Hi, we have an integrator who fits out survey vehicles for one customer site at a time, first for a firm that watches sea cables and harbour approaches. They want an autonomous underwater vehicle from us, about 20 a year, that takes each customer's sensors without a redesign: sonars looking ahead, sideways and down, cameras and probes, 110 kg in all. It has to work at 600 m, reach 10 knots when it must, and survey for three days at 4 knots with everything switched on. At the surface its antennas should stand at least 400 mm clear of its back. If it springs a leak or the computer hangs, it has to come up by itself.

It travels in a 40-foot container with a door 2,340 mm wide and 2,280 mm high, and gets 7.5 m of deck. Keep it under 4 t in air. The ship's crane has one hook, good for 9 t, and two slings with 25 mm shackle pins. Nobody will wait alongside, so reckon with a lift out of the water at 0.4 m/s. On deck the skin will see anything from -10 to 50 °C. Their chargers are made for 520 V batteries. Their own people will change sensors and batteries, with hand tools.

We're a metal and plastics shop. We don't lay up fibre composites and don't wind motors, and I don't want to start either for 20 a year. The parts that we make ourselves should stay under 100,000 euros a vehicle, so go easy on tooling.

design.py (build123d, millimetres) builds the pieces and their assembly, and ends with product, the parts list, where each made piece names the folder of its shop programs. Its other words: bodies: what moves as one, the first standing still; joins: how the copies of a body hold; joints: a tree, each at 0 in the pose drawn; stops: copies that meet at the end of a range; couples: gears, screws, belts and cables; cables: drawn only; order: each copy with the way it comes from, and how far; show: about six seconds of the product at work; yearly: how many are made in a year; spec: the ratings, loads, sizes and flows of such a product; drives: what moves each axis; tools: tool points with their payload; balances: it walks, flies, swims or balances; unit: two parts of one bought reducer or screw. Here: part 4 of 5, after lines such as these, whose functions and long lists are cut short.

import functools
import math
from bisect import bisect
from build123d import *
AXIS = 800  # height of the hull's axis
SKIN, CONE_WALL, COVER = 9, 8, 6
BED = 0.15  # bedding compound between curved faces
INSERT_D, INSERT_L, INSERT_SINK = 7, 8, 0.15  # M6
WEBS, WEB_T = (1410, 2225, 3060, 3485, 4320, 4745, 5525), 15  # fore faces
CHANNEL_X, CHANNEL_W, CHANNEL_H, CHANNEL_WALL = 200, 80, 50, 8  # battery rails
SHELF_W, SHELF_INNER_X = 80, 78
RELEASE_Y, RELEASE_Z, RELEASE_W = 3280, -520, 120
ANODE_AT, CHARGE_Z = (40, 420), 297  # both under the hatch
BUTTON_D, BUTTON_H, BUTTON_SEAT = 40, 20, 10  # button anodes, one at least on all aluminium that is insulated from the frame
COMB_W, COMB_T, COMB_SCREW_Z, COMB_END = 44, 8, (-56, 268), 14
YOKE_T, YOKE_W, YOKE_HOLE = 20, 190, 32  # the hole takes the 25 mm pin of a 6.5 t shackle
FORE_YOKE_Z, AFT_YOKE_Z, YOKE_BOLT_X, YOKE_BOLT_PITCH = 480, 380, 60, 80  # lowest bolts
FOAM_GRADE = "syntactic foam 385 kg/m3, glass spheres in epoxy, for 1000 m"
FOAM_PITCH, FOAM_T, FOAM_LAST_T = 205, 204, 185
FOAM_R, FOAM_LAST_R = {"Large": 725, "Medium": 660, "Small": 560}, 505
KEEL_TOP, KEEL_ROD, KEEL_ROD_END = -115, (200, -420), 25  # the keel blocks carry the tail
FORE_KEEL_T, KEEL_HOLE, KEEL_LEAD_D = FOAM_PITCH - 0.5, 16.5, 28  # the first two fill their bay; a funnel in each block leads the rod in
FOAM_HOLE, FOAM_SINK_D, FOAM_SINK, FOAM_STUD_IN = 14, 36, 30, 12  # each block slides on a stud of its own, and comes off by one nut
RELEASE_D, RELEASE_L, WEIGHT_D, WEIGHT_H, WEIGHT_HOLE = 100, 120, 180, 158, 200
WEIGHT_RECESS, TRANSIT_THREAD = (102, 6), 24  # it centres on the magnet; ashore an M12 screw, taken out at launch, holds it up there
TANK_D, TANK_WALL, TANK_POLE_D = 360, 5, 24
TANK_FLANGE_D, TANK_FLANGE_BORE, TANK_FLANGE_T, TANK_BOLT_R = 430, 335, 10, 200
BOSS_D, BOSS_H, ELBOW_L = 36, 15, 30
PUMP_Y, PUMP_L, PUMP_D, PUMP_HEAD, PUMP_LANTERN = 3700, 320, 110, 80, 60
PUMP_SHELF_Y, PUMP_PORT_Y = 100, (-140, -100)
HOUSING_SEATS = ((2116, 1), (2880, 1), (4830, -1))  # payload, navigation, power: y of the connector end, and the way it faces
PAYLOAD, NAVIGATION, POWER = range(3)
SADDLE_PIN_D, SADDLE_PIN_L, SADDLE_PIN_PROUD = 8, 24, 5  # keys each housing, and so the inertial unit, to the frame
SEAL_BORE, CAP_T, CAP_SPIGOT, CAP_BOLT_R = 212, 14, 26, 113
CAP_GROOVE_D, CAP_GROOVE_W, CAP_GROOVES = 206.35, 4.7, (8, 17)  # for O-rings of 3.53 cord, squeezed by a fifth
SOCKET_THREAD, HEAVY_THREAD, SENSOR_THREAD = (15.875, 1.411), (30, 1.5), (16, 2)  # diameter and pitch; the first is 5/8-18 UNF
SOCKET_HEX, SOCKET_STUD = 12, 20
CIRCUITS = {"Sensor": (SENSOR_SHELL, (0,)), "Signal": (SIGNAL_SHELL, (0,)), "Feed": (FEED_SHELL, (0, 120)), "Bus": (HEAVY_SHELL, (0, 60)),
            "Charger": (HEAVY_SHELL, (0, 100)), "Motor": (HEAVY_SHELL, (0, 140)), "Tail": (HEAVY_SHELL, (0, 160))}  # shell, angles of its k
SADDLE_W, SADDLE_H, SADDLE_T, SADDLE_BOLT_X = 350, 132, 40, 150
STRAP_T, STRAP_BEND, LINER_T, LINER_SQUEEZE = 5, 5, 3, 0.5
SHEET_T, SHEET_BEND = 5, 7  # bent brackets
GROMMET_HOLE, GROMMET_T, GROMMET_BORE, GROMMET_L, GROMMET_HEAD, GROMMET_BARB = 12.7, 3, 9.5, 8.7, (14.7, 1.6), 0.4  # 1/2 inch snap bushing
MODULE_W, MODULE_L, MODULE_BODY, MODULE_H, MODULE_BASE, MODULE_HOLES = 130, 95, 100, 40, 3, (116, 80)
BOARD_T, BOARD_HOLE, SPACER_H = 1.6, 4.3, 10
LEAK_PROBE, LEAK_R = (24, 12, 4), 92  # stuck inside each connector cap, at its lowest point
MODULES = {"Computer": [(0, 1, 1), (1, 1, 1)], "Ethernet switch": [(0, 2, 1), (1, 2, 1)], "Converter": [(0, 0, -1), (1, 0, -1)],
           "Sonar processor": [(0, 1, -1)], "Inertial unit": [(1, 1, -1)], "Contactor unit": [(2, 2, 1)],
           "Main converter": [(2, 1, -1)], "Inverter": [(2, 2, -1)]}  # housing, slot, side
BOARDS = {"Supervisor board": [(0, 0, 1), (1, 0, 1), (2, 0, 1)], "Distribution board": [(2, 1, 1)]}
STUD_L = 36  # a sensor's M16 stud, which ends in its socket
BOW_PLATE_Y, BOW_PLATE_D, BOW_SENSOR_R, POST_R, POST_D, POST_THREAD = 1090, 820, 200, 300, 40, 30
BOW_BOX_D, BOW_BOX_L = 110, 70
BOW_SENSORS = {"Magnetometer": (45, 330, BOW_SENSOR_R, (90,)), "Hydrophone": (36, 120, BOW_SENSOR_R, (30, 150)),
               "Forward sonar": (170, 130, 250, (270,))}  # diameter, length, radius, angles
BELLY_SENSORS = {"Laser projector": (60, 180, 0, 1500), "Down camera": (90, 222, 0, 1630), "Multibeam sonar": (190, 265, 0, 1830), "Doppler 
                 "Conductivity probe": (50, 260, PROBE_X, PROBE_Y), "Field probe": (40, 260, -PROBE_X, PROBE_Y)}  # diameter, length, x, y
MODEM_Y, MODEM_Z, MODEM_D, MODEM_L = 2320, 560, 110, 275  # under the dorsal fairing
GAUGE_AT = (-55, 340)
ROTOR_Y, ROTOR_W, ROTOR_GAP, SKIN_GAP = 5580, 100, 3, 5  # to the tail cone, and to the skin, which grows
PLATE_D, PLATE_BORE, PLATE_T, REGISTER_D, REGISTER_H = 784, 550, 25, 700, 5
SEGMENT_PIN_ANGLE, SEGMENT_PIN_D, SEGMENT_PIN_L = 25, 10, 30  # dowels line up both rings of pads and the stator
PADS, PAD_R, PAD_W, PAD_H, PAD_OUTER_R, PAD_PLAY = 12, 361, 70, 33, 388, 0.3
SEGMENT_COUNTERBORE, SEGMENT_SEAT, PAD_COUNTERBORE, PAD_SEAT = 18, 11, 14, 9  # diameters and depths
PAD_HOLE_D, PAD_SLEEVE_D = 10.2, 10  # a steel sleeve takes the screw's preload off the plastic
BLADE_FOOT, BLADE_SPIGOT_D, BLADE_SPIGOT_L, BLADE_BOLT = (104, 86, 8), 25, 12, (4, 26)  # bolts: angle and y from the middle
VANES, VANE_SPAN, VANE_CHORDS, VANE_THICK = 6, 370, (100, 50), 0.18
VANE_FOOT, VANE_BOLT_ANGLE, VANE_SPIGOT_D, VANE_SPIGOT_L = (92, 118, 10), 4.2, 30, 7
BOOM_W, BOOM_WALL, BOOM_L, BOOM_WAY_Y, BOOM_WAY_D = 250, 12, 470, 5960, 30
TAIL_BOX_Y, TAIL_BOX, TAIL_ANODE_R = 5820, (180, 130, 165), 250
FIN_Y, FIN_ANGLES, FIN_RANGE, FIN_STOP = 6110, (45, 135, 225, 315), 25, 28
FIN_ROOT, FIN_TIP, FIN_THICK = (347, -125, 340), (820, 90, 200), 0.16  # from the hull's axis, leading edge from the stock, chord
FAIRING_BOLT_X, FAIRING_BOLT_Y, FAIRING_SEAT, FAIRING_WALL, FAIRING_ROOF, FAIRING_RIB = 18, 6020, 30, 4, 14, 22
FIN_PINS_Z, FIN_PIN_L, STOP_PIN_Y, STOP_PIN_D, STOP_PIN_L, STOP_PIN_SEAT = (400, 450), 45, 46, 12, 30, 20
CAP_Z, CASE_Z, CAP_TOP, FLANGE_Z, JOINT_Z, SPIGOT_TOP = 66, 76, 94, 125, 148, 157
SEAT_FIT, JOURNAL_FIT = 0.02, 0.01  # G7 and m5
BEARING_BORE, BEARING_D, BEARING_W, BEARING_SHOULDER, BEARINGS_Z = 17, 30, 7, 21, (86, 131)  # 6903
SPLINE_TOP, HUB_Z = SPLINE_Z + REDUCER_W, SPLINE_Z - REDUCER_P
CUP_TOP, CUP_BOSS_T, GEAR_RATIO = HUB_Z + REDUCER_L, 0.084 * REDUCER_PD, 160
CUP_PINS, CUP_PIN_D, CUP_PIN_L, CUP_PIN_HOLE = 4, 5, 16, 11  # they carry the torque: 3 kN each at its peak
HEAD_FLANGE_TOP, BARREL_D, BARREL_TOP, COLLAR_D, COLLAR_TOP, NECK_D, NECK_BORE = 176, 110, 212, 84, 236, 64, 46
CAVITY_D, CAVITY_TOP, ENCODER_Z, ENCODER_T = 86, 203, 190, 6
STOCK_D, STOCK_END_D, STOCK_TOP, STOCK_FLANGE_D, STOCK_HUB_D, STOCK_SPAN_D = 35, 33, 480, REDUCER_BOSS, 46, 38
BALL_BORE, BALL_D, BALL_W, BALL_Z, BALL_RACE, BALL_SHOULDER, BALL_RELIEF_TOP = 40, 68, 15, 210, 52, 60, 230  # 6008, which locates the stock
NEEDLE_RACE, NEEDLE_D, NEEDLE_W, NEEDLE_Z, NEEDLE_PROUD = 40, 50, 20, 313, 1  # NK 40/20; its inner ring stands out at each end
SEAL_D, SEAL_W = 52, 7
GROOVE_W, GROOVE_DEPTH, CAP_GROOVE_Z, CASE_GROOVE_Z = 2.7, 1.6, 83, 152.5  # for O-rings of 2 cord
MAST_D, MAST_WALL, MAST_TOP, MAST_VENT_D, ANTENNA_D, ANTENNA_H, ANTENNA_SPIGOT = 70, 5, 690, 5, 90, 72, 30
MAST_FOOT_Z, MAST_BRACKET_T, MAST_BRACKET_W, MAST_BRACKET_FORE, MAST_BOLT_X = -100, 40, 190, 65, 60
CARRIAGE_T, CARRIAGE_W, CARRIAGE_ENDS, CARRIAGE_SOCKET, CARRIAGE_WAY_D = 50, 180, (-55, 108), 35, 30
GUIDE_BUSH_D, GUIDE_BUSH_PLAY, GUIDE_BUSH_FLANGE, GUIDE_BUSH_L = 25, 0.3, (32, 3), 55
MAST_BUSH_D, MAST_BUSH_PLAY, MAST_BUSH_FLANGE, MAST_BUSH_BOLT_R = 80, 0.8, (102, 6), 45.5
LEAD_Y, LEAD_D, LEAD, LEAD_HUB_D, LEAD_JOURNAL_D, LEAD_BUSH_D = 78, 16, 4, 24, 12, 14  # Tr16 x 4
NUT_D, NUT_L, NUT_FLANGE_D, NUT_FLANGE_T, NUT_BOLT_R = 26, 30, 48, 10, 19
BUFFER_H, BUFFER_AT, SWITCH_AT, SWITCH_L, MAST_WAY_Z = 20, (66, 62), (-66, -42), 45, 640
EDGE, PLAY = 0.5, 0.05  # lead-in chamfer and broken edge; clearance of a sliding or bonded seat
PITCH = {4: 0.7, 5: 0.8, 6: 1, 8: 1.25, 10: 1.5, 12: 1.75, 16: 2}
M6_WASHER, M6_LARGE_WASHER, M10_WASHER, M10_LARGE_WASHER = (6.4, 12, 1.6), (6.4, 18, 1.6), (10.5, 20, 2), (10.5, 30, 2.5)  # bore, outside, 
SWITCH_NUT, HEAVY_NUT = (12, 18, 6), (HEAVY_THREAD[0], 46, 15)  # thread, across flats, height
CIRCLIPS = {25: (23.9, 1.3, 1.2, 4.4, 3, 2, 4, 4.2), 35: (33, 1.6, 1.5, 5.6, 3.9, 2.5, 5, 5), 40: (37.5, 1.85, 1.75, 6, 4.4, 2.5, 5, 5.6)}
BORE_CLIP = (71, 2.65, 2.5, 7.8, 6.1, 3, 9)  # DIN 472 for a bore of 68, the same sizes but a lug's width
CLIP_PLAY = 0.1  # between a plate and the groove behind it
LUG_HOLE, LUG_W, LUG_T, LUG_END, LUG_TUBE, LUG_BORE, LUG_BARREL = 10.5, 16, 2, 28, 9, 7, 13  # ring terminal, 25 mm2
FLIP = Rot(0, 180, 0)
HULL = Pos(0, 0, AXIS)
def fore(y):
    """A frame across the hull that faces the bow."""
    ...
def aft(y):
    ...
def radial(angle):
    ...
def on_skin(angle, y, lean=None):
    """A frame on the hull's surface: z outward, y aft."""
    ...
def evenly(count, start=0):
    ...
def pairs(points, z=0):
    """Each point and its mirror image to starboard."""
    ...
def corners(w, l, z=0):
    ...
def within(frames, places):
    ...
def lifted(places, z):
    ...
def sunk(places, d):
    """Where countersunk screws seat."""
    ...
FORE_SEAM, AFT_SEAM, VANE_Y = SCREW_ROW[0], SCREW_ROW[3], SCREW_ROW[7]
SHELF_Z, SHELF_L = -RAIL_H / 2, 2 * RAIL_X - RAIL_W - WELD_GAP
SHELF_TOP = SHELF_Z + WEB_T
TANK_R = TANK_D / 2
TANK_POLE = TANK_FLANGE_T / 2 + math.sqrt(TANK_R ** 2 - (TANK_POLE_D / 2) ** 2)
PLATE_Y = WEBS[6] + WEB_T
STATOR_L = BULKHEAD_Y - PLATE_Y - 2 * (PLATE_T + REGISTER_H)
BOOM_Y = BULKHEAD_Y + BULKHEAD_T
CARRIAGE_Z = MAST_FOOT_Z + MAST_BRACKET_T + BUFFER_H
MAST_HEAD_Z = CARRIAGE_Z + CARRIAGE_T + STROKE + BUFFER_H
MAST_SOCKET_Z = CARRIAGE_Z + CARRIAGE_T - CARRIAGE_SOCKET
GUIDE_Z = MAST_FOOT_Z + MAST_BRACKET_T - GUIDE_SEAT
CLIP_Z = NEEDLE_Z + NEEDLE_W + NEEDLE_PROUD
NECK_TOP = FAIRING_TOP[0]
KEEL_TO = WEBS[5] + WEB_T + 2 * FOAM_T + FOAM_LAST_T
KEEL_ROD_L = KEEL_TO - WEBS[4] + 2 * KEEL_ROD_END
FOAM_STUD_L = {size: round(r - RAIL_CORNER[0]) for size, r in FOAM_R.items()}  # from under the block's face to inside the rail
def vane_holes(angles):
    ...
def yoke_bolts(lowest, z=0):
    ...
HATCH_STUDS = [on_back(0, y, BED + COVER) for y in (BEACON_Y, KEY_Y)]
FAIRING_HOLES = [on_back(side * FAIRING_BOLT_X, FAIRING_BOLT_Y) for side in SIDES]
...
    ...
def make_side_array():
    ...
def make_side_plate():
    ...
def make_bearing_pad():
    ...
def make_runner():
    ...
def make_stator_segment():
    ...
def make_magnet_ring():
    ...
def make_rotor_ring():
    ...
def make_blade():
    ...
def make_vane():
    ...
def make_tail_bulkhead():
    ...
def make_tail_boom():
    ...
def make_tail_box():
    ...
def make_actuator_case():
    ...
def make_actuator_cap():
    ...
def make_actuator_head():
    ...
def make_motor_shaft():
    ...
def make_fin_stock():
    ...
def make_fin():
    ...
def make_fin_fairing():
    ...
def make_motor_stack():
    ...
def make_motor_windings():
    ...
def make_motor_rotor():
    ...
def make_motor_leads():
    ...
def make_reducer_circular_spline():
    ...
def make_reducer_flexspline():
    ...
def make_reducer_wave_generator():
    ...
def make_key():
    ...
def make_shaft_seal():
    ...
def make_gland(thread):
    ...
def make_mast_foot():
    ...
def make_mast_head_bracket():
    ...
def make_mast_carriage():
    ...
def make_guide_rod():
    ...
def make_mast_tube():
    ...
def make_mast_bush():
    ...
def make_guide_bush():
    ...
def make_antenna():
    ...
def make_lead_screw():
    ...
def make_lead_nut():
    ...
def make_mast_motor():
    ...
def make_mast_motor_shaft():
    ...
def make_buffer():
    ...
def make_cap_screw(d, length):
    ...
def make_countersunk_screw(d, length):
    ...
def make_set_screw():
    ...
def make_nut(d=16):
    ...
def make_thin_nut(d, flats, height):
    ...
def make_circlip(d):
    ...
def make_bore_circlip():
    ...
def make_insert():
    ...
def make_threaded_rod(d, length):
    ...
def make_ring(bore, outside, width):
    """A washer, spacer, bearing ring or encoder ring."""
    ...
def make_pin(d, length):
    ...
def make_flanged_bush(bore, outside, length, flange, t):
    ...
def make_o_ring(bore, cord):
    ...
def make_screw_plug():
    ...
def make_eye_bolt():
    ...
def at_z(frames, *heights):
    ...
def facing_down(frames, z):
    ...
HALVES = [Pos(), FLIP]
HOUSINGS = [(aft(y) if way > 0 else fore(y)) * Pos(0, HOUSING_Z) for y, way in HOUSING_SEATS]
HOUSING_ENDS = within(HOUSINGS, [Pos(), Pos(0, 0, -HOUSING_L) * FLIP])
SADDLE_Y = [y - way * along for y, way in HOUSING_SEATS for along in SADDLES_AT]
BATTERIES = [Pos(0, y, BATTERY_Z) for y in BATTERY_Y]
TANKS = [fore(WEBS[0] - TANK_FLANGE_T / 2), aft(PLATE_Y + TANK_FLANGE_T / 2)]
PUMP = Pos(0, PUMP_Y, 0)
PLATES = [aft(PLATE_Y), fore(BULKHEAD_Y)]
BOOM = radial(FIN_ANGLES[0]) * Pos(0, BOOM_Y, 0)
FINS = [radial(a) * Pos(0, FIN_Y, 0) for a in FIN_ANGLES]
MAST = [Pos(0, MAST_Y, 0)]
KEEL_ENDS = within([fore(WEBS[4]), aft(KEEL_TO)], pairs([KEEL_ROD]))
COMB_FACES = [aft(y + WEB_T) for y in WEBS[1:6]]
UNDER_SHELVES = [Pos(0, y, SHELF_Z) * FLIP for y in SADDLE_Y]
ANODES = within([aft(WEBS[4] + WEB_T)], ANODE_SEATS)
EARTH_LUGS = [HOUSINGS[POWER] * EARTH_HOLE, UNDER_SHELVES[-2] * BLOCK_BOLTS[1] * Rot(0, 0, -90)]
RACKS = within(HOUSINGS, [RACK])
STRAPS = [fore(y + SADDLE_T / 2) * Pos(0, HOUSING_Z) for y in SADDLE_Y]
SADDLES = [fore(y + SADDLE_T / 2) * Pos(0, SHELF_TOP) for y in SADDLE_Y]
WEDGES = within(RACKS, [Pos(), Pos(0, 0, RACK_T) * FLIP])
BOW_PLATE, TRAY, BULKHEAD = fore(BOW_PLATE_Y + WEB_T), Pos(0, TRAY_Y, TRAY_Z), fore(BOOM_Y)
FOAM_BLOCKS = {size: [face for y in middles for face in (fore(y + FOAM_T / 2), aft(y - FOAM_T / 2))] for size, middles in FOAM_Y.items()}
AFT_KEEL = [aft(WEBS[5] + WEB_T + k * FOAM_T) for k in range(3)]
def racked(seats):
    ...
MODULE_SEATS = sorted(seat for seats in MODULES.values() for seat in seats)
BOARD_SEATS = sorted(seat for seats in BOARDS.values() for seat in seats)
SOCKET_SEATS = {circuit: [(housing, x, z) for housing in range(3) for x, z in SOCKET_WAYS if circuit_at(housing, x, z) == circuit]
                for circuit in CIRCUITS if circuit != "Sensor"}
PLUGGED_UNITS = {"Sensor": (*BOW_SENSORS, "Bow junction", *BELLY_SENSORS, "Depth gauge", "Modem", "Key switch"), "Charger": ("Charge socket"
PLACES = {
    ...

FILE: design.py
    "Cable comb": [at for layer in COMB_LAYERS for at in within(COMB_FACES, layer)],
    "Comb washer": within(COMB_FACES, lifted(COMB_HOLES, 2 * COMB_T - WEB_T)),
    "Fore yoke": [aft(WEBS[2] + WEB_T)],
    "Aft yoke": [fore(WEBS[5])],
    "Yoke brace": [Plane((YOKE_T / 2, WEBS[5] - YOKE_T, 0), x_dir=(0, -1, 0), z_dir=(-1, 0, 0)).location],
    "Yoke screw": within([aft(WEBS[2] + WEB_T)], yoke_bolts(FORE_YOKE_Z, YOKE_T)) + within([fore(WEBS[5])], yoke_bolts(AFT_YOKE_Z, YOKE_T)),
    "Yoke nut": within([fore(WEBS[2])], yoke_bolts(FORE_YOKE_Z)) + within([aft(WEBS[5] + WEB_T)], yoke_bolts(AFT_YOKE_Z)),

    **{f"{size} foam block": blocks for size, blocks in FOAM_BLOCKS.items()},
    **{f"{size} foam stud": lifted(within(blocks, [foam_seat(FOAM_R[size])]), FOAM_SINK - FOAM_STUD_IN) for size, blocks in FOAM_BLOCKS.items()},
    "Foam washer": [block * foam_seat(FOAM_R[size]) for size, blocks in FOAM_BLOCKS.items() for block in blocks],
    "Fore keel block": [aft(y - FORE_KEEL_T / 2) for y in bay(4, 0, 1)],
    "Middle keel block": AFT_KEEL[:2],
    "Aft keel block": AFT_KEEL[2:],
    "Keel rod": within([aft(KEEL_TO + KEEL_ROD_END)], pairs([KEEL_ROD])),
    "Tie washer": KEEL_ENDS,
    "Tie nut": lifted(KEEL_ENDS, 3),
    "Battery": BATTERIES,
    "Battery screw": facing_down(within(BATTERIES, BATTERY_BOLTS), -CHANNEL_WALL),
    "Battery plug": within(BATTERIES, BATTERY_SOCKETS),
    "Release magnet": [Pos(0, RELEASE_Y, RELEASE_Z)],
    "Drop weight": [Pos(0, RELEASE_Y, RELEASE_Z - RELEASE_L + WEIGHT_RECESS[1] - WEIGHT_H)],
    "Tank flange": lifted(TANKS, -TANK_FLANGE_T / 2),
    "Tank half": lifted(within(TANKS, HALVES), TANK_WALL - TANK_R - TANK_FLANGE_T / 2),
    "Tank boss": lifted(within(TANKS, HALVES), TANK_POLE),
    "Tank plug": lifted(TANKS, TANK_POLE + BOSS_H),
    "Hose elbow": [tank * FLIP * Pos(0, 0, TANK_POLE + BOSS_H) * Rot(0, 0, turn) for tank, turn in zip(TANKS, (180, 0))],
    "Tank screw": lifted(within(TANKS, TANK_BOLTS), TANK_FLANGE_T / 2),
    "Trim pump": [PUMP],
    "Trim pump shaft": [PUMP * fore(PUMP_HEAD + (PUMP_LANTERN - PUMP_L) / 2)],
    "Pump screw": within([PUMP], corners(2 * SHELF_INNER_X, 2 * PUMP_SHELF_Y, SHELF_TOP + 10)),
    "Trim weight": UNDER_SHELVES[:2],
    "Anode": ANODES,
    "Weight screw": within(UNDER_SHELVES[:2] + ANODES, lifted(BLOCK_BOLTS, 15)),
    "Button anode": within(HOUSINGS, [CAP_ANODE]) + within(HOUSING_ENDS[1::2], [BLIND_ANODE]) + within([BULKHEAD], TAIL_ANODES) + ROTOR_ANODES,
    "Charge socket": [aft(WEBS[5] + WEB_T) * Pos(0, CHARGE_Z)],
    "Charge nut": [fore(WEBS[5]) * Pos(0, CHARGE_Z)],

    "Housing tube": HOUSINGS,
    "Connector cap": HOUSINGS[:POWER],
    "Power cap": HOUSINGS[POWER:],
    "Blind cap": HOUSING_ENDS[1::2],
    "Housing O-ring": at_z(HOUSING_ENDS, *(-z for z in CAP_GROOVES)),
    "Housing screw": lifted(within(HOUSING_ENDS, CAP_BOLTS), CAP_T),
    "Vacuum plug": lifted(HOUSING_ENDS[1::2], CAP_T),
    **{f"{circuit} socket": [HOUSINGS[housing] * Pos(-x * HOUSING_SEATS[housing][1], z, CAP_T) for housing, x, z in seats] for circuit, seats in SOCKET_SEATS.items()},
    "Leak probe": within(HOUSINGS, [Pos(0, -LEAK_R, -CAP_SPIGOT) * FLIP]),
    "Rack": RACKS,
    "Rack bracket": within(RACKS, [RACK_BRACKET]),
    "Rack wedge": WEDGES,
    "Wedge screw": within(WEDGES, [WEDGE_HOLE]),
    "Grommet": lifted(within(RACKS, RACK_WAYS), GROMMET_T),
    "Rack screw": lifted(within(RACKS, RACK_BOLTS), SHEET_T),
    **{name: racked(seats) for name, seats in MODULES.items()},
    "Module screw": lifted(within(racked(MODULE_SEATS), MODULE_BOLTS), MODULE_BASE),
    **{name: lifted(racked(seats), SPACER_H) for name, seats in BOARDS.items()},
    "Board spacer": within(racked(BOARD_SEATS), MODULE_BOLTS),
    "Board screw": lifted(within(racked(BOARD_SEATS), MODULE_BOLTS), SPACER_H + BOARD_T),
    "Saddle": SADDLES,
    "Saddle pin": lifted(within(SADDLES[::2], [SADDLE_PIN]), SADDLE_PIN_PROUD - SADDLE_PIN_L),
    "Strap": STRAPS,
    "Strap liner": STRAPS,
    "Strap screw": pairs([(SADDLE_BOLT_X, y) for y in SADDLE_Y], SHELF_TOP + SADDLE_H + STRAP_T),
    "Saddle screw": facing_down(pairs([(SADDLE_BOLT_X, y) for y in SADDLE_Y]), SHELF_Z),
    "Earth lug": EARTH_LUGS,
    "Earth screw": lifted(EARTH_LUGS, LUG_T),

    "Bow plate": [BOW_PLATE],
    "Bow post": within([fore(WEBS[0])], POSTS),
    "Post screw": within([aft(WEBS[0] + WEB_T), fore(BOW_PLATE_Y)], POSTS),
    **{name: within([BOW_PLATE], seats) for name, seats in BOW_SEATS.items()},
    "Bow junction": [aft(BOW_PLATE_Y + WEB_T)],
    **{name: within([TRAY], seats) for name, seats in TRAY_SEATS.items()},
    "Depth gauge": [fore(WEBS[1]) * Pos(GAUGE_AT)],
    "Modem bracket": [MODEM_BRACKET],
    "Bracket screw": lifted(within([MODEM_BRACKET], MODEM_BRACKET_BOLTS), SHEET_T),
    "Modem": [Pos(0, MODEM_Y, MODEM_Z)],
    "Modem nut": [Pos(0, MODEM_Y, MODEM_Z - SHEET_T) * FLIP],
    "Beacon": HATCH_STUDS[:1],
    "Key switch": HATCH_STUDS[1:],
    "Hatch nut": facing_down(HATCH_STUDS, -COVER - BED),

    "Side plate": PLATES,
    "Bearing pad": within(PLATES, PAD_SEATS),
    "Pad sleeve": within(PLATES, PAD_SEATS),
    "Pad washer": lifted(within(PLATES, PAD_SEATS), PAD_H - PAD_SEAT),
    "Stator segment": within([aft(PLATE_Y + PLATE_T + REGISTER_H)], SEGMENT_TURNS),
    "Segment screw": facing_down(within(PLATES, within(SEGMENT_TURNS, SEGMENT_BOLTS)), SEGMENT_SEAT),
    "Segment pin": lifted(within(PLATES, within(SEGMENT_TURNS, SEGMENT_PINS)), PLATE_T + REGISTER_H - SEGMENT_PIN_L / 2),
    "Magnet ring": [aft(MAGNET_Y)],
    "Runner": [aft(ROTOR_Y), fore(ROTOR_Y + ROTOR_W)],
    "Mount screw": within([fore(WEBS[6]), aft(BOOM_Y)], MOUNTS),
    "Blade": within(BLADE_TURNS, [BLADE_SEAT]),
    "Blade screw": sunk(lifted(within(BLADE_TURNS, BLADE_HOLES), BED + BLADE_FOOT[2]), 8),
    "Vane": [on_skin(a, VANE_Y) for a in evenly(VANES)],
    "Vane screw": sunk(lifted(vane_holes(evenly(VANES)), BED + VANE_FOOT[2]), 8),

    "Tail bulkhead": [BULKHEAD],
    "Tail boom": [BOOM],
    "Tail junction": [BOOM * BOOM_FACES[0] * Pos(0, TAIL_BOX_Y, -BOOM_WALL) * FLIP],
    "Tail junction nut": [BOOM * BOOM_FACES[0] * Pos(0, TAIL_BOX_Y, 0)],
    **{name: FINS for name in ("Actuator case", "Actuator cap", "Actuator head", "Motor shaft", "Fin stock", "Fin", "Fin fairing")},
    **{name: within(FINS, [MOTOR_SEAT]) for name in ("Motor stack", "Motor windings", "Motor leads", "Motor rotor")},
    "Bearing outer ring": at_z(FINS, *BEARINGS_Z),
    "Bearing inner ring": at_z(FINS, *BEARINGS_Z),
    **{name: facing_down(FINS, SPLINE_TOP) for name in ("Circular spline", "Flexspline", "Wave generator")},
    "Key": within(FINS, [KEY_SEAT]),
    "End washer": at_z(FINS, SPLINE_TOP),
    "End screw": at_z(FINS, SPLINE_TOP + 1.2),
    "Spline screw": lifted(within(FINS, SPLINE_BOLTS), SPLINE_TOP),
    "Cup screw": facing_down(within(FINS, CUP_BOLTS), CUP_TOP - CUP_BOSS_T),
    "Cup pin": lifted(within(within(FINS, [STOCK_FACE]), CUP_PIN_SEATS), CUP_BOSS_T - CUP_PIN_L),
    "Case screw": facing_down(within(FINS, CASE_BOLTS), CAP_Z),
    "Head screw": lifted(within(FINS, HEAD_BOLTS), HEAD_FLANGE_TOP),
    "Flange screw": lifted(within(FINS, FLANGE_BOLTS), HEAD_FLANGE_TOP),
    "Cap O-ring": at_z(FINS, CAP_GROOVE_Z),
    "Case O-ring": at_z(FINS, CASE_GROOVE_Z),
    "Encoder rotor": at_z(FINS, ENCODER_Z),
    "Encoder stator": at_z(FINS, CAVITY_TOP - ENCODER_T),
    **{name: at_z(FINS, BALL_Z) for name in ("Stock bearing outer ring", "Stock bearing inner ring")},
    "Bearing circlip": at_z(FINS, BALL_Z + BALL_W + PLAY),
    "Bore circlip": facing_down(FINS, BALL_Z - PLAY),
    "Needle bearing": at_z(FINS, NEEDLE_Z),
    "Needle race": at_z(FINS, NEEDLE_Z - NEEDLE_PROUD),
    "Circlip": at_z(FINS, CLIP_Z + PLAY),
    "Shaft seal": at_z(FINS, NECK_TOP - SEAL_W),
    "Penetrator": within(FINS, [CAP_GLAND, HEAD_GLAND]),
    "Fin pin": lifted(within(FINS, FIN_PINS), -FIN_PIN_L / 2),
    "Stop pin": lifted(within(FINS, STOP_PINS), FIN_ROOT[0] + STOP_PIN_SEAT - STOP_PIN_L),
    "Fairing washer": lifted(within([radial(a) for a in FIN_ANGLES], FAIRING_HOLES), FAIRING_SEAT),

    "Mast foot": at_z(MAST, MAST_FOOT_Z),
    "Mast head bracket": at_z(MAST, MAST_HEAD_Z),
    "Mast carriage": at_z(MAST, CARRIAGE_Z),
    "Guide rod": lifted(within(MAST, GUIDES), GUIDE_Z),
    "Guide bush": at_z(within(MAST, GUIDES), CARRIAGE_Z + CARRIAGE_T),
    "Guide circlip": facing_down(within(MAST, GUIDES), CARRIAGE_Z - CLIP_PLAY - PLAY),
    "Mast tube": at_z(MAST, MAST_SOCKET_Z),
    "Mast bush": facing_down(MAST, MAST_HEAD_Z),
    "Bush screw": lifted(within(facing_down(MAST, MAST_HEAD_Z), BUSH_BOLTS), MAST_BUSH_FLANGE[1]),
    "Antenna": at_z(MAST, MAST_TOP),
    "Lead bush": within(MAST, [Pos(0, LEAD_Y, MAST_FOOT_Z + MAST_BRACKET_T)]),
    "Lead screw": within(MAST, [Pos(0, LEAD_Y, MAST_FOOT_Z + MAST_BRACKET_T + 1)]),
    "Set screw": within(MAST, [Pos(0, LEAD_Y, MAST_FOOT_Z + MAST_BRACKET_T + 1) * SET_SCREW]),
    "Lead nut": within(MAST, [Pos(0, LEAD_Y, CARRIAGE_Z + CARRIAGE_T)]),
    "Lead nut screw": lifted(within(MAST, NUT_BOLTS), CARRIAGE_Z + CARRIAGE_T + NUT_FLANGE_T),
    **{name: within(MAST, [Pos(0, LEAD_Y, MAST_HEAD_Z + MAST_BRACKET_T)]) for name in ("Mast motor", "Mast motor shaft")},
    "Mast motor screw": lifted(within(MAST, MOTOR_BOLTS), MAST_HEAD_Z + MAST_BRACKET_T + 8),
    "Buffer": within(MAST, pairs([BUFFER_AT], CARRIAGE_Z - BUFFER_H) + facing_down(pairs([BUFFER_AT]), MAST_HEAD_Z)),
    "Limit switch": within(MAST, [Pos(*SWITCH_AT, CARRIAGE_Z - 2) * FLIP, Pos(*SWITCH_AT, MAST_HEAD_Z - BUFFER_H + 2)]),
    "Switch nut": within(MAST, [Pos(*SWITCH_AT, MAST_FOOT_Z + MAST_BRACKET_T), Pos(*SWITCH_AT, MAST_HEAD_Z) * FLIP]),
    "Mast screw": within([aft(WEBS[4] + WEB_T)], MAST_BOLTS),
}
PLACES["Bow nut"] = facing_down([at for name in (*BOW_SENSORS, "Bow junction") for at in PLACES[name]], -WEB_T)
PLACES["Sensor nut"] = facing_down([at for name in (*BELLY_SENSORS, "Depth gauge") for at in PLACES[name]], -WEB_T)
PLACES["Foam nut"] = lifted(PLACES["Foam washer"], M10_LARGE_WASHER[2])
PLACES["Anode screw"] = lifted(PLACES["Button anode"], BUTTON_SEAT)
PLACES |= {f"{circuit} plug": lifted(PLACES.get(f"{circuit} socket", []), SOCKET_HEX)
           + facing_down([at for name in PLUGGED_UNITS.get(circuit, ()) for at in PLACES[name]], -STUD_L) for circuit in CIRCUITS}
PLACES |= {f"{name} screw": lifted(PLACES[f"{name} washer"], t)
           for name, (_, _, t) in (("Rim", M10_WASHER), ("Sleeve", M10_LARGE_WASHER), ("Comb", M6_LARGE_WASHER), ("Pad", M6_WASHER), ("Fairing", M6_WASHER))}

# Every screw goes in with medium threadlocker.
CAP_SCREWS = {"Array screw": (8, 80), "Rim screw": (10, 75), "Sleeve screw": (10, 85), "Comb screw": (6, 30), "Yoke screw": (16, 60),
              "Battery screw": (12, 30), "Tank screw": (8, 25), "Pump screw": (10, 25), "Weight screw": (10, 30), "Anode screw": (6, 20), "Housing screw": (6, 25),
              "Rack screw": (6, 16), "Wedge screw": (5, 25), "Module screw": (4, 12), "Board screw": (4, 20), "Strap screw": (10, 25), "Saddle screw": (10, 35),
              "Post screw": (16, 40), "Arm screw": (12, 35), "Bracket screw": (10, 20), "Pad screw": (6, 35), "Segment screw": (10, 35), "Mount screw": (12, 40),
              "End screw": (5, 10), "Spline screw": (5, 25), "Cup screw": (5, 16), "Case screw": (4, 16), "Head screw": (6, 45), "Flange screw": (8, 65),
              "Fairing screw": (6, 40), "Lead nut screw": (5, 20), "Mast motor screw": (5, 20), "Mast screw": (10, 35), "Bush screw": (4, 12), "Earth screw": (10, 16)}
FLUSH_SCREWS = {"Skin screw": (8, 30), "Cover screw": (6, 16), "Tail cap screw": (6, 16), "Blade screw": (8, 25), "Vane screw": (8, 40)}


def fitted(name, piece=None):
    """Every copy of a piece in its place; a screw is known by its name."""
    if piece is None:
        piece = make_cap_screw(*CAP_SCREWS[name]) if name in CAP_SCREWS else make_countersunk_screw(*FLUSH_SCREWS[name])
    return [HULL * at * piece for at in PLACES[name]]


if __name__ == "__main__":
    assembly = Compound(children=[
        *fitted("Rail", make_rail()),  # Rail
        *fitted("Web 1", make_web(0)),  # Web 1
        *fitted("Web 2", make_web(1)),  # Web 2
        *fitted("Web 3", make_web(2)),  # Web 3
        *fitted("Web 4", make_web(3)),  # Web 4
        *fitted("Web 5", make_web(4)),  # Web 5
        *fitted("Web 6", make_web(5)),  # Web 6
        *fitted("Web 7", make_web(6)),  # Web 7
        *fitted("Battery rail", make_battery_rail()),  # Battery rail
        *fitted("Yoke strut", make_yoke_strut()),  # Yoke strut
        *fitted("Shelf", make_shelf()),  # Shelf
        *fitted("Sensor tray", make_sensor_tray()),  # Sensor tray
        *fitted("Release plate", make_release_plate()),  # Release plate
        *fitted("Rim half 1", make_rim_half(0)),  # Rim half 1
        *fitted("Rim half 2", make_rim_half(1)),  # Rim half 2
        *fitted("Rim half 3", make_rim_half(2)),  # Rim half 3
        *fitted("Rim half 4", make_rim_half(3)),  # Rim half 4
        *fitted("Rim half 5", make_rim_half(4)),  # Rim half 5
        *fitted("Rim half 6", make_rim_half(5)),  # Rim half 6
        *fitted("Rim half 7", make_rim_half(6)),  # Rim half 7
        *fitted("Rim half 8", make_rim_half(7)),  # Rim half 8
        *fitted("Rim washer", make_ring(*M10_WASHER)),  # Rim washer
        *fitted("Rim screw"),  # Rim screw
        *fitted("Rim sleeve", make_rim_sleeve()),  # Rim sleeve
        *fitted("Sleeve washer", make_ring(*M10_LARGE_WASHER)),  # Sleeve washer
        *fitted("Sleeve screw"),  # Sleeve screw
        *fitted("Cable comb", make_cable_comb()),  # Cable comb
        *fitted("Comb washer", make_ring(*M6_LARGE_WASHER)),  # Comb washer
        *fitted("Comb screw"),  # Comb screw
        *fitted("Fore yoke", make_fore_yoke()),  # Fore yoke
        *fitted("Aft yoke", make_aft_yoke()),  # Aft yoke
        *fitted("Yoke brace", make_yoke_brace()),  # Yoke brace
        *fitted("Yoke screw"),  # Yoke screw
        *fitted("Yoke nut", make_nut()),  # Yoke nut
        *fitted("Beak cap", make_beak_cap()),  # Beak cap
        *fitted("Beak camera", make_beak_camera()),  # Beak camera
        *fitted("Bow fairing", make_bow_fairing()),  # Bow fairing
        *fitted("Sonar window", make_sonar_window()),  # Sonar window
        *fitted("Fore top port", make_fore_top_port()),  # Fore top port
        *fitted("Fore top starboard", make_fore_top_starboard()),  # Fore top starboard
        *fitted("Aft top port", make_aft_top_port()),  # Aft top port
        *fitted("Aft top starboard", make_aft_top_starboard()),  # Aft top starboard
        *fitted("Side port", make_side_port()),  # Side port
        *fitted("Side starboard", make_side_starboard()),  # Side starboard
        *fitted("Fore belly port", make_fore_belly_port()),  # Fore belly port
        *fitted("Fore belly starboard", make_fore_belly_starboard()),  # Fore belly starboard
        *fitted("Aft belly port", make_aft_belly_port()),  # Aft belly port
        *fitted("Aft belly starboard", make_aft_belly_starboard()),  # Aft belly starboard
        *fitted("Dorsal fairing", make_dorsal_fairing()),  # Dorsal fairing
        *fitted("Hatch", make_hatch()),  # Hatch
        *fitted("Tail cone half", make_tail_cone_half()),  # Tail cone half
        *fitted("Tail cap", make_tail_cap()),  # Tail cap
        *fitted("Skin screw"),  # Skin screw
        *fitted("Cover screw"),  # Cover screw
        *fitted("Tail cap screw"),  # Tail cap screw
        *fitted("Insert", make_insert()),  # Insert
        *fitted("Cover insert", make_insert()),  # Cover insert
        *fitted("Cone insert", make_insert()),  # Cone insert
        *fitted("Line eye", make_eye_bolt()),  # Line eye
        *fitted("Eye arm", make_eye_arm()),  # Eye arm
        *fitted("Arm screw"),  # Arm screw
        *fitted("Fore array foot", make_array_foot(0)),  # Fore array foot
        *fitted("Aft array foot", make_array_foot(1)),  # Aft array foot
        *fitted("Side array", make_side_array()),  # Side array
        *fitted("Array screw"),  # Array screw
        *fitted("Large foam block", make_foam_block(FOAM_R["Large"])),  # Large foam block
        *fitted("Medium foam block", make_foam_block(FOAM_R["Medium"])),  # Medium foam block
        *fitted("Small foam block", make_foam_block(FOAM_R["Small"])),  # Small foam block
        *fitted("Foam washer", make_ring(*M10_LARGE_WASHER)),  # Foam washer
        *fitted("Large foam stud", make_threaded_rod(10, FOAM_STUD_L["Large"])),  # Large foam stud
        *fitted("Medium foam stud", make_threaded_rod(10, FOAM_STUD_L["Medium"])),  # Medium foam stud
        *fitted("Small foam stud", make_threaded_rod(10, FOAM_STUD_L["Small"])),  # Small foam stud
        *fitted("Foam nut", make_nut(10)),  # Foam nut
        *fitted("Fore keel block", make_keel_block(FOAM_R["Medium"], FORE_KEEL_T)),  # Fore keel block
        *fitted("Middle keel block", make_keel_block(FOAM_R["Small"])),  # Middle keel block
        *fitted("Aft keel block", make_keel_block(FOAM_LAST_R, FOAM_LAST_T)),  # Aft keel block
        *fitted("Keel rod", make_threaded_rod(16, KEEL_ROD_L)),  # Keel rod
        *fitted("Tie washer", make_ring(17, 50, 3)),  # Tie washer
        *fitted("Tie nut", make_nut()),  # Tie nut
        *fitted("Battery", make_battery()),  # Battery
        *fitted("Battery screw"),  # Battery screw
        *fitted("Battery plug", make_battery_plug()),  # Battery plug
        *fitted("Charge socket", make_sensor(60, 70, "Charger")),  # Charge socket
        *fitted("Charge nut", make_thin_nut(*HEAVY_NUT)),  # Charge nut
        *fitted("Release magnet", make_release_magnet()),  # Release magnet

        *fitted("Drop weight", make_drop_weight()),  # Drop weight
        *fitted("Tank flange", make_tank_flange()),  # Tank flange
        *fitted("Tank half", make_tank_half()),  # Tank half
        *fitted("Tank boss", make_tank_boss()),  # Tank boss
        *fitted("Tank plug", make_screw_plug()),  # Tank plug
        *fitted("Hose elbow", make_hose_elbow()),  # Hose elbow
        *fitted("Tank screw"),  # Tank screw
        *fitted("Trim pump", make_trim_pump()),  # Trim pump
        *fitted("Trim pump shaft", make_trim_pump_shaft()),  # Trim pump shaft
        *fitted("Pump screw"),  # Pump screw
        *fitted("Trim weight", make_shelf_block(260, 100)),  # Trim weight
        *fitted("Anode", make_shelf_block(260, 30)),  # Anode
        *fitted("Weight screw"),  # Weight screw
        *fitted("Button anode", make_button_anode()),  # Button anode
        *fitted("Anode screw"),  # Anode screw
        *fitted("Housing tube", make_housing_tube()),  # Housing tube
        *fitted("Connector cap", make_connector_cap()),  # Connector cap
        *fitted("Power cap", make_power_cap()),  # Power cap
        *fitted("Blind cap", make_blind_cap()),  # Blind cap
        *fitted("Housing O-ring", make_o_ring(206, 3.53)),  # Housing O-ring
        *fitted("Housing screw"),  # Housing screw
        *fitted("Vacuum plug", make_screw_plug()),  # Vacuum plug
        *fitted("Signal socket", make_socket("Signal")),  # Signal socket
        *fitted("Feed socket", make_socket("Feed")),  # Feed socket
        *fitted("Bus socket", make_socket("Bus")),  # Bus socket
        *fitted("Charger socket", make_socket("Charger")),  # Charger socket
        *fitted("Motor socket", make_socket("Motor")),  # Motor socket
        *fitted("Tail socket", make_socket("Tail")),  # Tail socket
        *fitted("Sensor plug", make_plug("Sensor")),  # Sensor plug
        *fitted("Signal plug", make_plug("Signal")),  # Signal plug
        *fitted("Feed plug", make_plug("Feed")),  # Feed plug
        *fitted("Bus plug", make_plug("Bus")),  # Bus plug
        *fitted("Charger plug", make_plug("Charger")),  # Charger plug
        *fitted("Motor plug", make_plug("Motor")),  # Motor plug
        *fitted("Tail plug", make_plug("Tail")),  # Tail plug
        *fitted("Rack", make_rack()),  # Rack
        *fitted("Rack bracket", make_rack_bracket()),  # Rack bracket
        *fitted("Rack wedge", make_rack_wedge()),  # Rack wedge
        *fitted("Wedge screw"),  # Wedge screw
        *fitted("Grommet", make_grommet()),  # Grommet
        *fitted("Leak probe", make_leak_probe()),  # Leak probe
        *fitted("Rack screw"),  # Rack screw
        *fitted("Computer", make_module(7)),  # Computer
        *fitted("Ethernet switch", make_module(0)),  # Ethernet switch
        *fitted("Converter", make_module(5)),  # Converter
        *fitted("Sonar processor", make_module(7)),  # Sonar processor
        *fitted("Inertial unit", make_module(0)),  # Inertial unit
        *fitted("Contactor unit", make_module(0)),  # Contactor unit
        *fitted("Main converter", make_module(7)),  # Main converter
        *fitted("Inverter", make_module(7)),  # Inverter
        *fitted("Module screw"),  # Module screw
        *fitted("Supervisor board", make_board()),  # Supervisor board
        *fitted("Distribution board", make_board()),  # Distribution board
        *fitted("Board spacer", make_ring(4.3, 8, SPACER_H)),  # Board spacer
        *fitted("Board screw"),  # Board screw
        *fitted("Saddle", make_saddle()),  # Saddle
        *fitted("Saddle pin", make_pin(SADDLE_PIN_D, SADDLE_PIN_L)),  # Saddle pin
        *fitted("Saddle screw"),  # Saddle screw
        *fitted("Strap", make_strap()),  # Strap
        *fitted("Strap liner", make_strap_liner()),  # Strap liner
        *fitted("Strap screw"),  # Strap screw
        *fitted("Earth lug", make_earth_lug()),  # Earth lug
        *fitted("Earth screw"),  # Earth screw
        *fitted("Bow plate", make_bow_plate()),  # Bow plate
        *fitted("Bow post", make_bow_post()),  # Bow post
        *fitted("Post screw"),  # Post screw
        *fitted("Magnetometer", make_instrument("Magnetometer")),  # Magnetometer
        *fitted("Hydrophone", make_instrument("Hydrophone")),  # Hydrophone
        *fitted("Conductivity probe", make_instrument("Conductivity probe")),  # Conductivity probe
        *fitted("Field probe", make_instrument("Field probe")),  # Field probe
        *fitted("Forward sonar", make_instrument("Forward sonar")),  # Forward sonar
        *fitted("Bow junction", make_sensor(BOW_BOX_D, BOW_BOX_L)),  # Bow junction
        *fitted("Bow nut", make_nut()),  # Bow nut
        *fitted("Laser projector", make_instrument("Laser projector")),  # Laser projector
        *fitted("Down camera", make_instrument("Down camera")),  # Down camera
        *fitted("Multibeam sonar", make_instrument("Multibeam sonar")),  # Multibeam sonar
        *fitted("Doppler log", make_instrument("Doppler log")),  # Doppler log
        *fitted("Depth gauge", make_sensor(40, 70)),  # Depth gauge
        *fitted("Sensor nut", make_nut()),  # Sensor nut
        *fitted("Modem bracket", make_modem_bracket()),  # Modem bracket
        *fitted("Bracket screw"),  # Bracket screw
        *fitted("Modem", make_sensor(MODEM_D, MODEM_L)),  # Modem
        *fitted("Modem nut", make_nut()),  # Modem nut
        *fitted("Beacon", make_sensor(40, 14, None)),  # Beacon
        *fitted("Key switch", make_sensor(36, 8)),  # Key switch
        *fitted("Hatch nut", make_nut()),  # Hatch nut
        *fitted("Side plate", make_side_plate()),  # Side plate
        *fitted("Bearing pad", make_bearing_pad()),  # Bearing pad
        *fitted("Pad sleeve", make_ring(M6_WASHER[0], PAD_SLEEVE_D, PAD_H - PAD_SEAT)),  # Pad sleeve
        *fitted("Pad washer", make_ring(*M6_WASHER)),  # Pad washer
        *fitted("Pad screw"),  # Pad screw
        *fitted("Stator segment", make_stator_segment()),  # Stator segment
        *fitted("Segment screw"),  # Segment screw
        *fitted("Segment pin", make_pin(SEGMENT_PIN_D, SEGMENT_PIN_L)),  # Segment pin
        *fitted("Magnet ring", make_magnet_ring()),  # Magnet ring
        *fitted("Rotor ring", make_rotor_ring()),  # Rotor ring
        *fitted("Runner", make_runner()),  # Runner
        *fitted("Mount screw"),  # Mount screw
        *fitted("Blade", make_blade()),  # Blade
        *fitted("Blade screw"),  # Blade screw
        *fitted("Vane", make_vane()),  # Vane
        *fitted("Vane screw"),  # Vane screw
        *fitted("Tail bulkhead", make_tail_bulkhead()),  # Tail bulkhead
        *fitted("Tail boom", make_tail_boom()),  # Tail boom
        *fitted("Tail junction", make_tail_box()),  # Tail junction
        *fitted("Tail junction nut", make_thin_nut(*HEAVY_NUT)),  # Tail junction nut
        *fitted("Actuator case", make_actuator_case()),  # Actuator case
        *fitted("Actuator cap", make_actuator_cap()),  # Actuator cap
        *fitted("Actuator head", make_actuator_head()),  # Actuator head
        *fitted("Motor shaft", make_motor_shaft()),  # Motor shaft
        *fitted("Motor stack", make_motor_stack()),  # Motor stack
        *fitted("Motor windings", make_motor_windings()),  # Motor windings
        *fitted("Motor leads", make_motor_leads()),  # Motor leads
        *fitted("Motor rotor", make_motor_rotor()),  # Motor rotor
        *fitted("Bearing outer ring", make_ring(BEARING_SHOULDER + 0.3, BEARING_D, BEARING_W)),  # Bearing outer ring
        *fitted("Bearing inner ring", make_ring(BEARING_BORE, BEARING_SHOULDER + 0.2, BEARING_W)),  # Bearing inner ring
        *fitted("Circular spline", make_reducer_circular_spline()),  # Circular spline
        *fitted("Flexspline", make_reducer_flexspline()),  # Flexspline
        *fitted("Wave generator", make_reducer_wave_generator()),  # Wave generator
        *fitted("Key", make_key()),  # Key
        *fitted("End washer", make_ring(5.3, 20, 1.2)),  # End washer
        *fitted("End screw"),  # End screw
        *fitted("Spline screw"),  # Spline screw
        *fitted("Cup screw"),  # Cup screw
        *fitted("Cup pin", make_pin(CUP_PIN_D + JOURNAL_FIT, CUP_PIN_L)),  # Cup pin
        *fitted("Case screw"),  # Case screw
        *fitted("Head screw"),  # Head screw
        *fitted("Flange screw"),  # Flange screw
        *fitted("Cap O-ring", make_o_ring(72, 2)),  # Cap O-ring
        *fitted("Case O-ring", make_o_ring(120, 2)),  # Case O-ring
        *fitted("Encoder rotor", make_ring(STOCK_FLANGE_D, CAVITY_D - 2, ENCODER_T)),  # Encoder rotor
        *fitted("Encoder stator", make_ring(STOCK_FLANGE_D + 4, CAVITY_D - PLAY, ENCODER_T)),  # Encoder stator
        *fitted("Stock bearing outer ring", make_ring(BALL_RACE + 0.1, BALL_D, BALL_W)),  # Stock bearing outer ring
        *fitted("Stock bearing inner ring", make_ring(BALL_BORE, BALL_RACE, BALL_W)),  # Stock bearing inner ring
        *fitted("Bearing circlip", make_circlip(BALL_BORE)),  # Bearing circlip
        *fitted("Bore circlip", make_bore_circlip()),  # Bore circlip
        *fitted("Needle bearing", make_ring(NEEDLE_RACE + PLAY, NEEDLE_D, NEEDLE_W)),  # Needle bearing
        *fitted("Needle race", make_ring(STOCK_D, NEEDLE_RACE, NEEDLE_W + 2 * NEEDLE_PROUD)),  # Needle race
        *fitted("Circlip", make_circlip(STOCK_D)),  # Circlip
        *fitted("Shaft seal", make_shaft_seal()),  # Shaft seal
        *fitted("Penetrator", make_gland(8)),  # Penetrator
        *fitted("Fin stock", make_fin_stock()),  # Fin stock
        *fitted("Fin", make_fin()),  # Fin
        *fitted("Fin pin", make_pin(8, FIN_PIN_L)),  # Fin pin
        *fitted("Stop pin", make_pin(STOP_PIN_D, STOP_PIN_L)),  # Stop pin
        *fitted("Fin fairing", make_fin_fairing()),  # Fin fairing
        *fitted("Fairing washer", make_ring(*M6_WASHER)),  # Fairing washer
        *fitted("Fairing screw"),  # Fairing screw
        *fitted("Mast foot", make_mast_foot()),  # Mast foot
        *fitted("Mast head bracket", make_mast_head_bracket()),  # Mast head bracket
        *fitted("Mast carriage", make_mast_carriage()),  # Mast carriage
        *fitted("Guide rod", make_guide_rod()),  # Guide rod
        *fitted("Guide bush", make_guide_bush()),  # Guide bush
        *fitted("Guide circlip", make_circlip(GUIDE_BUSH_D)),  # Guide circlip
        *fitted("Mast tube", make_mast_tube()),  # Mast tube
        *fitted("Mast bush", make_mast_bush()),  # Mast bush
        *fitted("Bush screw"),  # Bush screw
        *fitted("Antenna", make_antenna()),  # Antenna
        *fitted("Lead bush", make_flanged_bush(LEAD_JOURNAL_D, LEAD_BUSH_D, 15, 20, 1)),  # Lead bush
        *fitted("Lead screw", make_lead_screw()),  # Lead screw
        *fitted("Set screw", make_set_screw()),  # Set screw
        *fitted("Lead nut", make_lead_nut()),  # Lead nut
        *fitted("Lead nut screw"),  # Lead nut screw
        *fitted("Mast motor", make_mast_motor()),  # Mast motor
        *fitted("Mast motor shaft", make_mast_motor_shaft()),  # Mast motor shaft
        *fitted("Mast motor screw"),  # Mast motor screw
        *fitted("Buffer", make_buffer()),  # Buffer
        *fitted("Limit switch", make_pin(12, SWITCH_L)),  # Limit switch
        *fitted("Switch nut", make_thin_nut(*SWITCH_NUT)),  # Switch nut
        *fitted("Mast screw"),  # Mast screw
    ])


# ---------------------------------------------------------------- The product
def every(name, part=slice(None)):
    return [f"{name}-{n}" for n in range(1, len(PLACES[name]) + 1)][part]


def share(name, k, of):
    """The copies of a piece that belong to the k-th of several like units."""
    count = len(PLACES[name]) // of
    return slice(k * count, (k + 1) * count)


def figures(vector):
    return [round(v, 4) + 0 for v in vector]


def spot(at, x=0, y=0, z=0):
    return (at * Pos(x, y, z)).position


def heading(at, way=(0, 0, 1)):
    return figures((spot(at, *way) - at.position).normalized())


def world(point):
    return figures(Vector(point) + Vector(0, 0, AXIS))


def made(material, finish, *names):
    return {name: {"folder": name.lower().replace(" ", "_"), "material": material, "finish": finish} for name in names}


def bought(what, material, finish, grams=None, *threads):
    return {"bought": what, "material": material, "finish": finish} | ({"grams": grams} if grams else {}) | ({"threads": list(threads)} if threads else {})


def stainless(what):
    return bought(what, "stainless steel 316", "stainless steel")


def thread(male, d, length, at=Pos(), pitch=None):
    return {"male": male, "d": d, "pitch": pitch or PITCH[d], "from": figures(at.position), "to": figures(spot(at, z=-length))}


def sensor(what, grams, finish="black plastic"):
    return bought(what + ", 1000 m, M16 stud", "titanium grade 2", finish, grams, thread(True, 16, STUD_L))


def heavy_thread(male, length, at=Pos()):
    return thread(male, HEAVY_THREAD[0], length, at, HEAVY_THREAD[1])


def module(what, grams, finish="black anodised aluminium"):
    return bought(what, "aluminium 6061-T6", finish, grams)


HULL_GREY, DARK_GREY, ALLOY = "#66737f paint", "#2b3239 paint", "aluminium 6061-T6"
RING_MOTOR = "frameless torque motor 732 x 120, six potted segments and potted magnet ring, 520 V 26 A, 700 N m, Hall sensors"
FIN_MOTOR = "frameless torque motor 70 x 18, bore 40, 1.25 N m, Hall sensors"
REDUCER = "strain wave reducer, cup component set 32, 160 to 1, 137 N m, with four dowel holes"
ENCODER = "inductive absolute ring encoder 86 x 52, 18 bit, 5 V"
STOCK_BEARING = "deep groove ball bearing 6008, 40 x 68 x 15, open"
NEEDLE_BEARING = "needle bearing NK 40/20 with inner ring 35 x 40 x 22"
LEAD_SET = "lead screw Tr16 x 4 with flanged nut, machined ends"
MAST_DRIVE = "oil-compensated brushless gear motor 56 with its drive, 48 V 120 W, 3 N m, 300 rpm"
PUMP_UNIT = "reversible seawater pump with sea port, change-over and holding valves and brushless motor, 48 V 350 W, 70 bar"
CONNECTORS = {"Sensor": ("M16, 8 contacts, 5 A", None, 12), "Signal": ("5/8-18 UNF, 12 contacts, 5 A", 70, 27),
              "Feed": ("5/8-18 UNF, 2 x 15 A and 6 signals, 48 V", 80, 30), "Bus": ("M30x1.5, 2 x 100 A and CAN, 600 V", 290, 95),
              "Charger": ("M30x1.5, 2 x 100 A and CAN, 600 V", 290, 95), "Motor": ("M30x1.5, 3 x 60 A and 5 signals, 600 V", 290, 95),
              "Tail": ("M30x1.5, 2 x 60 A and CAN, 48 V", 290, 95)}  # rating, grams of socket and plug

pieces = {
    **made("PVC", HULL_GREY, "Bow fairing", "Fore top port", "Fore top starboard", "Aft top port", "Aft top starboard", "Side port", "Side starboard",
           "Fore belly port", "Fore belly starboard", "Aft belly port", "Aft belly starboard", "Tail cone half"),
    **made("PVC", "#586572 paint", "Dorsal fairing"),
    **made("PVC", "#aab4bd paint", "Hatch"),
    **made("PVC", "black plastic", "Beak cap"),
    **made("rubber CR", "#66737f rubber", "Sonar window"),
    **made("PA12", HULL_GREY, "Tail cap", "Fin fairing"),
    **made("aluminium A356", DARK_GREY, "Blade", "Vane"),  # heat treated to T6 by the foundry, as is the rotor ring
    **made("PA12", DARK_GREY, "Fore array foot", "Aft array foot"),
    **made("phenolic laminate", "#3c4650 paint", "Fin"),
    **made("phenolic laminate", "#33302b plastic", *(f"Rim half {k + 1}" for k in range(8)), "Mast tube", "Bearing pad"),
    **made(ALLOY, "#c3c8cc paint", *(f"Web {k + 1}" for k in range(7)), "Rail", "Battery rail", "Yoke strut", "Shelf", "Sensor tray", "Release plate"),
    **made(ALLOY, "anodised aluminium", "Tail bulkhead", "Tail boom", "Bow plate", "Bow post", "Eye arm", "Mast foot", "Mast head bracket", "Mast carriage"),
    **made(ALLOY, "aluminium", "Rack", "Rack wedge"),
    **made(ALLOY, "black anodised aluminium", "Housing tube", "Connector cap", "Power cap", "Blind cap", "Side plate", "Actuator case", "Actuator cap", "Actuator head"),
    **made("aluminium A356", "#4b5661 paint", "Rotor ring"),
    **made("aluminium 5052-H32", "aluminium", "Rack bracket"),
    **made("aluminium 5052-H32", "anodised aluminium", "Modem bracket"),
    **made("stainless steel 316", "stainless steel", "Fore yoke", "Aft yoke", "Yoke brace", "Rim sleeve", "Strap", "Runner", "Motor shaft", "Fin stock", "Guide rod"),
    **made("titanium grade 2", "#c3c8cc paint", "Tank half", "Tank flange", "Tank boss"),
    **made("acetal (POM)", "white plastic", "Cable comb", "Saddle", "Mast bush", "Guide bush"),
    **{name: piece | {"stock": FOAM_GRADE} for name, piece in made("foam", "#e8a91c plastic", "Large foam block", "Medium foam block", "Small foam block",
                                                                   "Fore keel block", "Middle keel block", "Aft keel block").items()},
    **made("mild steel S235", DARK_GREY, "Drop weight"),
    **made("FR4", "green plastic", *BOARDS),

    **{name: stainless(f"ISO4762 M{d}x{length}") for name, (d, length) in CAP_SCREWS.items()},
    **{name: bought("ISO4762 M{}x{}".format(*CAP_SCREWS[name]), "alloy steel 42CrMo4", "blackened steel") for name in ("Spline screw", "Cup screw")},  # class 12.9, in oil
    **{name: stainless(f"ISO10642 M{d}x{length}") | {"finish": DARK_GREY if name in ("Blade screw", "Vane screw") else HULL_GREY} for name, (d, length) in FLUSH_SCREWS.items()},
    **{name: stainless("ISO7040 M16") for name in ("Yoke nut", "Tie nut", "Bow nut", "Sensor nut", "Modem nut", "Hatch nut")},
    **{name: bought("thin nut ISO8675 M30x1.5, stainless A4", "stainless steel 316", "stainless steel", 134, heavy_thread(False, HEAVY_NUT[2], Pos(0, 0, HEAVY_NUT[2])))
       for name in ("Charge nut", "Tail junction nut")},
    "Keel rod": stainless(f"ROD M16x{KEEL_ROD_L}"),
    **{f"{size} foam stud": stainless(f"ROD M10x{length}") for size, length in FOAM_STUD_L.items()},
    "Foam nut": stainless("ISO7040 M10"),
    **{name: stainless(f"INSERT M6x{INSERT_L}") for name in ("Insert", "Cover insert", "Cone insert")},
    "Switch nut": stainless("ISO4035 M12x1"),
    **{name: stainless("ISO7089 M6") for name in ("Fairing washer", "Pad washer")},
    "Rim washer": stainless("ISO7089 M10"),
    "Comb washer": bought("large washer ISO7093 M6, 18 x 1.6, stainless A4", "stainless steel 316", "stainless steel", 2.8),
    **{name: bought("large washer ISO7093 M10, 30 x 2.5, stainless A4", "stainless steel 316", "stainless steel", 12.2) for name in ("Sleeve washer", "Foam washer")},
    "Pad sleeve": bought("spacer sleeve M6, 10 x 24, stainless A4", "stainless steel 316", "stainless steel", 8.9),
    "Set screw": stainless("ISO4026 M5x8"),
    "Fin pin": bought(f"grooved pin 8 x {FIN_PIN_L}, stainless, ISO 8740", "stainless steel 316", "stainless steel", 17.9),
    "Stop pin": bought(f"grooved pin {STOP_PIN_D} x {STOP_PIN_L}, stainless, ISO 8740", "stainless steel 316", "stainless steel", 26.8),
    "Saddle pin": bought(f"grooved pin {SADDLE_PIN_D} x {SADDLE_PIN_L}, stainless, ISO 8740", "stainless steel 316", "stainless steel", 9.5),
    "Segment pin": stainless(f"ISO2338 {SEGMENT_PIN_D}x{SEGMENT_PIN_L}"),
    "Cup pin": bought(f"hardened dowel pin ISO 8734 {CUP_PIN_D} m6 x {CUP_PIN_L}", "bearing steel 100Cr6", "bright steel", 2.47),
    "Tie washer": bought("large washer ISO7093 M16, 50 x 3, stainless A4", "stainless steel 316", "stainless steel", 41),
    "End washer": bought("penny washer M5, 20 x 1.2, stainless A4", "stainless steel 316", "stainless steel", 2.8),
    "Leak probe": bought("self-adhesive leak probe with sponge tip and two-core lead", "polyurethane", "#2f6fb5 plastic", 1.2),
    "Grommet": bought("nylon snap bushing for a 12.7 hole, bore 9.5, panel to 3.2", "PA6", "black plastic", 0.7),
    "Strap liner": bought("self-adhesive ribbed rubber strip 40 x 3", "rubber EPDM", "black rubber", 48),
    "Earth lug": bought("bare ring terminal 25 mm2, M10", "copper, tinned", "tin", 6.5),
    "Board spacer": bought("nylon spacer sleeve M4, 8 x 10", "PA6", "white plastic", 0.4),
    "Key": bought("parallel key DIN6885 A 5 x 5 x 12, steel C45", "steel C45", "bright steel", 2.14),
    **{name: bought(f"shaft circlip DIN 471 {d} x {CIRCLIPS[d][2]}, groove {CIRCLIPS[d][0]} x {CIRCLIPS[d][1]}", "stainless spring steel 301", "stainless steel", grams)
       for name, d, grams in (("Circlip", STOCK_D, 4.1), ("Bearing circlip", BALL_BORE, 6), ("Guide circlip", GUIDE_BUSH_D, 1.8))},
    "Bore circlip": bought(f"bore circlip DIN 472 {BALL_D} x {BORE_CLIP[2]}, groove {BORE_CLIP[0]} x {BORE_CLIP[1]}", "stainless spring steel 301", "stainless steel", 19.3),
    "Line eye": bought("eye bolt DIN580 M16, 700 kg, stainless A4", "stainless steel 316", "stainless steel", 273, thread(True, 16, 27)),
    **{name: bought("screw plug DIN908 M16x1.5 with bonded seal, stainless A4", "stainless steel 316", "stainless steel", 22, thread(True, 16, 12, pitch=1.5))
       for name in ("Tank plug", "Vacuum plug")},
    "Hose elbow": bought("hose elbow M16x1.5, bore 8, 250 bar, stainless A4", "stainless steel 316", "stainless steel", 110, thread(True, 16, 12, pitch=1.5)),
    "Housing O-ring": bought("ORING 206x3.53", "rubber NBR", "black rubber"),
    "Cap O-ring": bought("ORING 72x2", "rubber NBR", "black rubber"),
    "Case O-ring": bought("ORING 120x2", "rubber NBR", "black rubber"),
    "Shaft seal": bought("rotary shaft seal 35 x 52 x 7, type A, nbr", "rubber NBR", "black rubber", 17.9),
    "Lead bush": bought("flanged plain bush 12 x 14 x 15, flange 20, plastic", "PA6", "dark grey plastic", 1.1),
    "Buffer": bought("rubber stop buffer 20 x 20, stud M6 x 18", "rubber CR", "black rubber", 14, thread(True, 6, 18)),
    "Bearing outer ring": {"bought": "BEARING 6903"},
    "Bearing inner ring": {"bought": "BEARING 6903"},
    "Stock bearing outer ring": bought(STOCK_BEARING, "bearing steel 100Cr6", "bright steel", 115),
    "Stock bearing inner ring": bought(STOCK_BEARING, "bearing steel 100Cr6", "bright steel", 77),
    "Needle bearing": bought(NEEDLE_BEARING, "bearing steel 100Cr6", "bright steel", 83),
    "Needle race": bought(NEEDLE_BEARING, "bearing steel 100Cr6", "bright steel", 50),

    "Stator segment": bought(RING_MOTOR, "electrical steel M270-35A", "#7a3b1e plastic", 14500,
                             *(thread(False, 10, 22, at) for at in lifted(SEGMENT_BOLTS, STATOR_L) + within(SEGMENT_BOLTS, [FLIP]))),
    "Magnet ring": bought(RING_MOTOR, "steel ring with neodymium magnets", "nickel", 14200),
    "Motor stack": bought(FIN_MOTOR, "laminated silicon steel", "steel", 160.6),
    "Motor windings": bought(FIN_MOTOR, "copper, potted", "copper", 110),
    "Motor leads": bought(FIN_MOTOR, "copper wire in ptfe, glass-epoxy board", "green", 2.88),
    "Motor rotor": bought(FIN_MOTOR, "steel ring with neodymium magnets", "nickel", 112.5),
    "Circular spline": bought(REDUCER, "cast iron", "grey steel", 445),
    "Flexspline": bought(REDUCER, "alloy steel", "bright steel", 178),
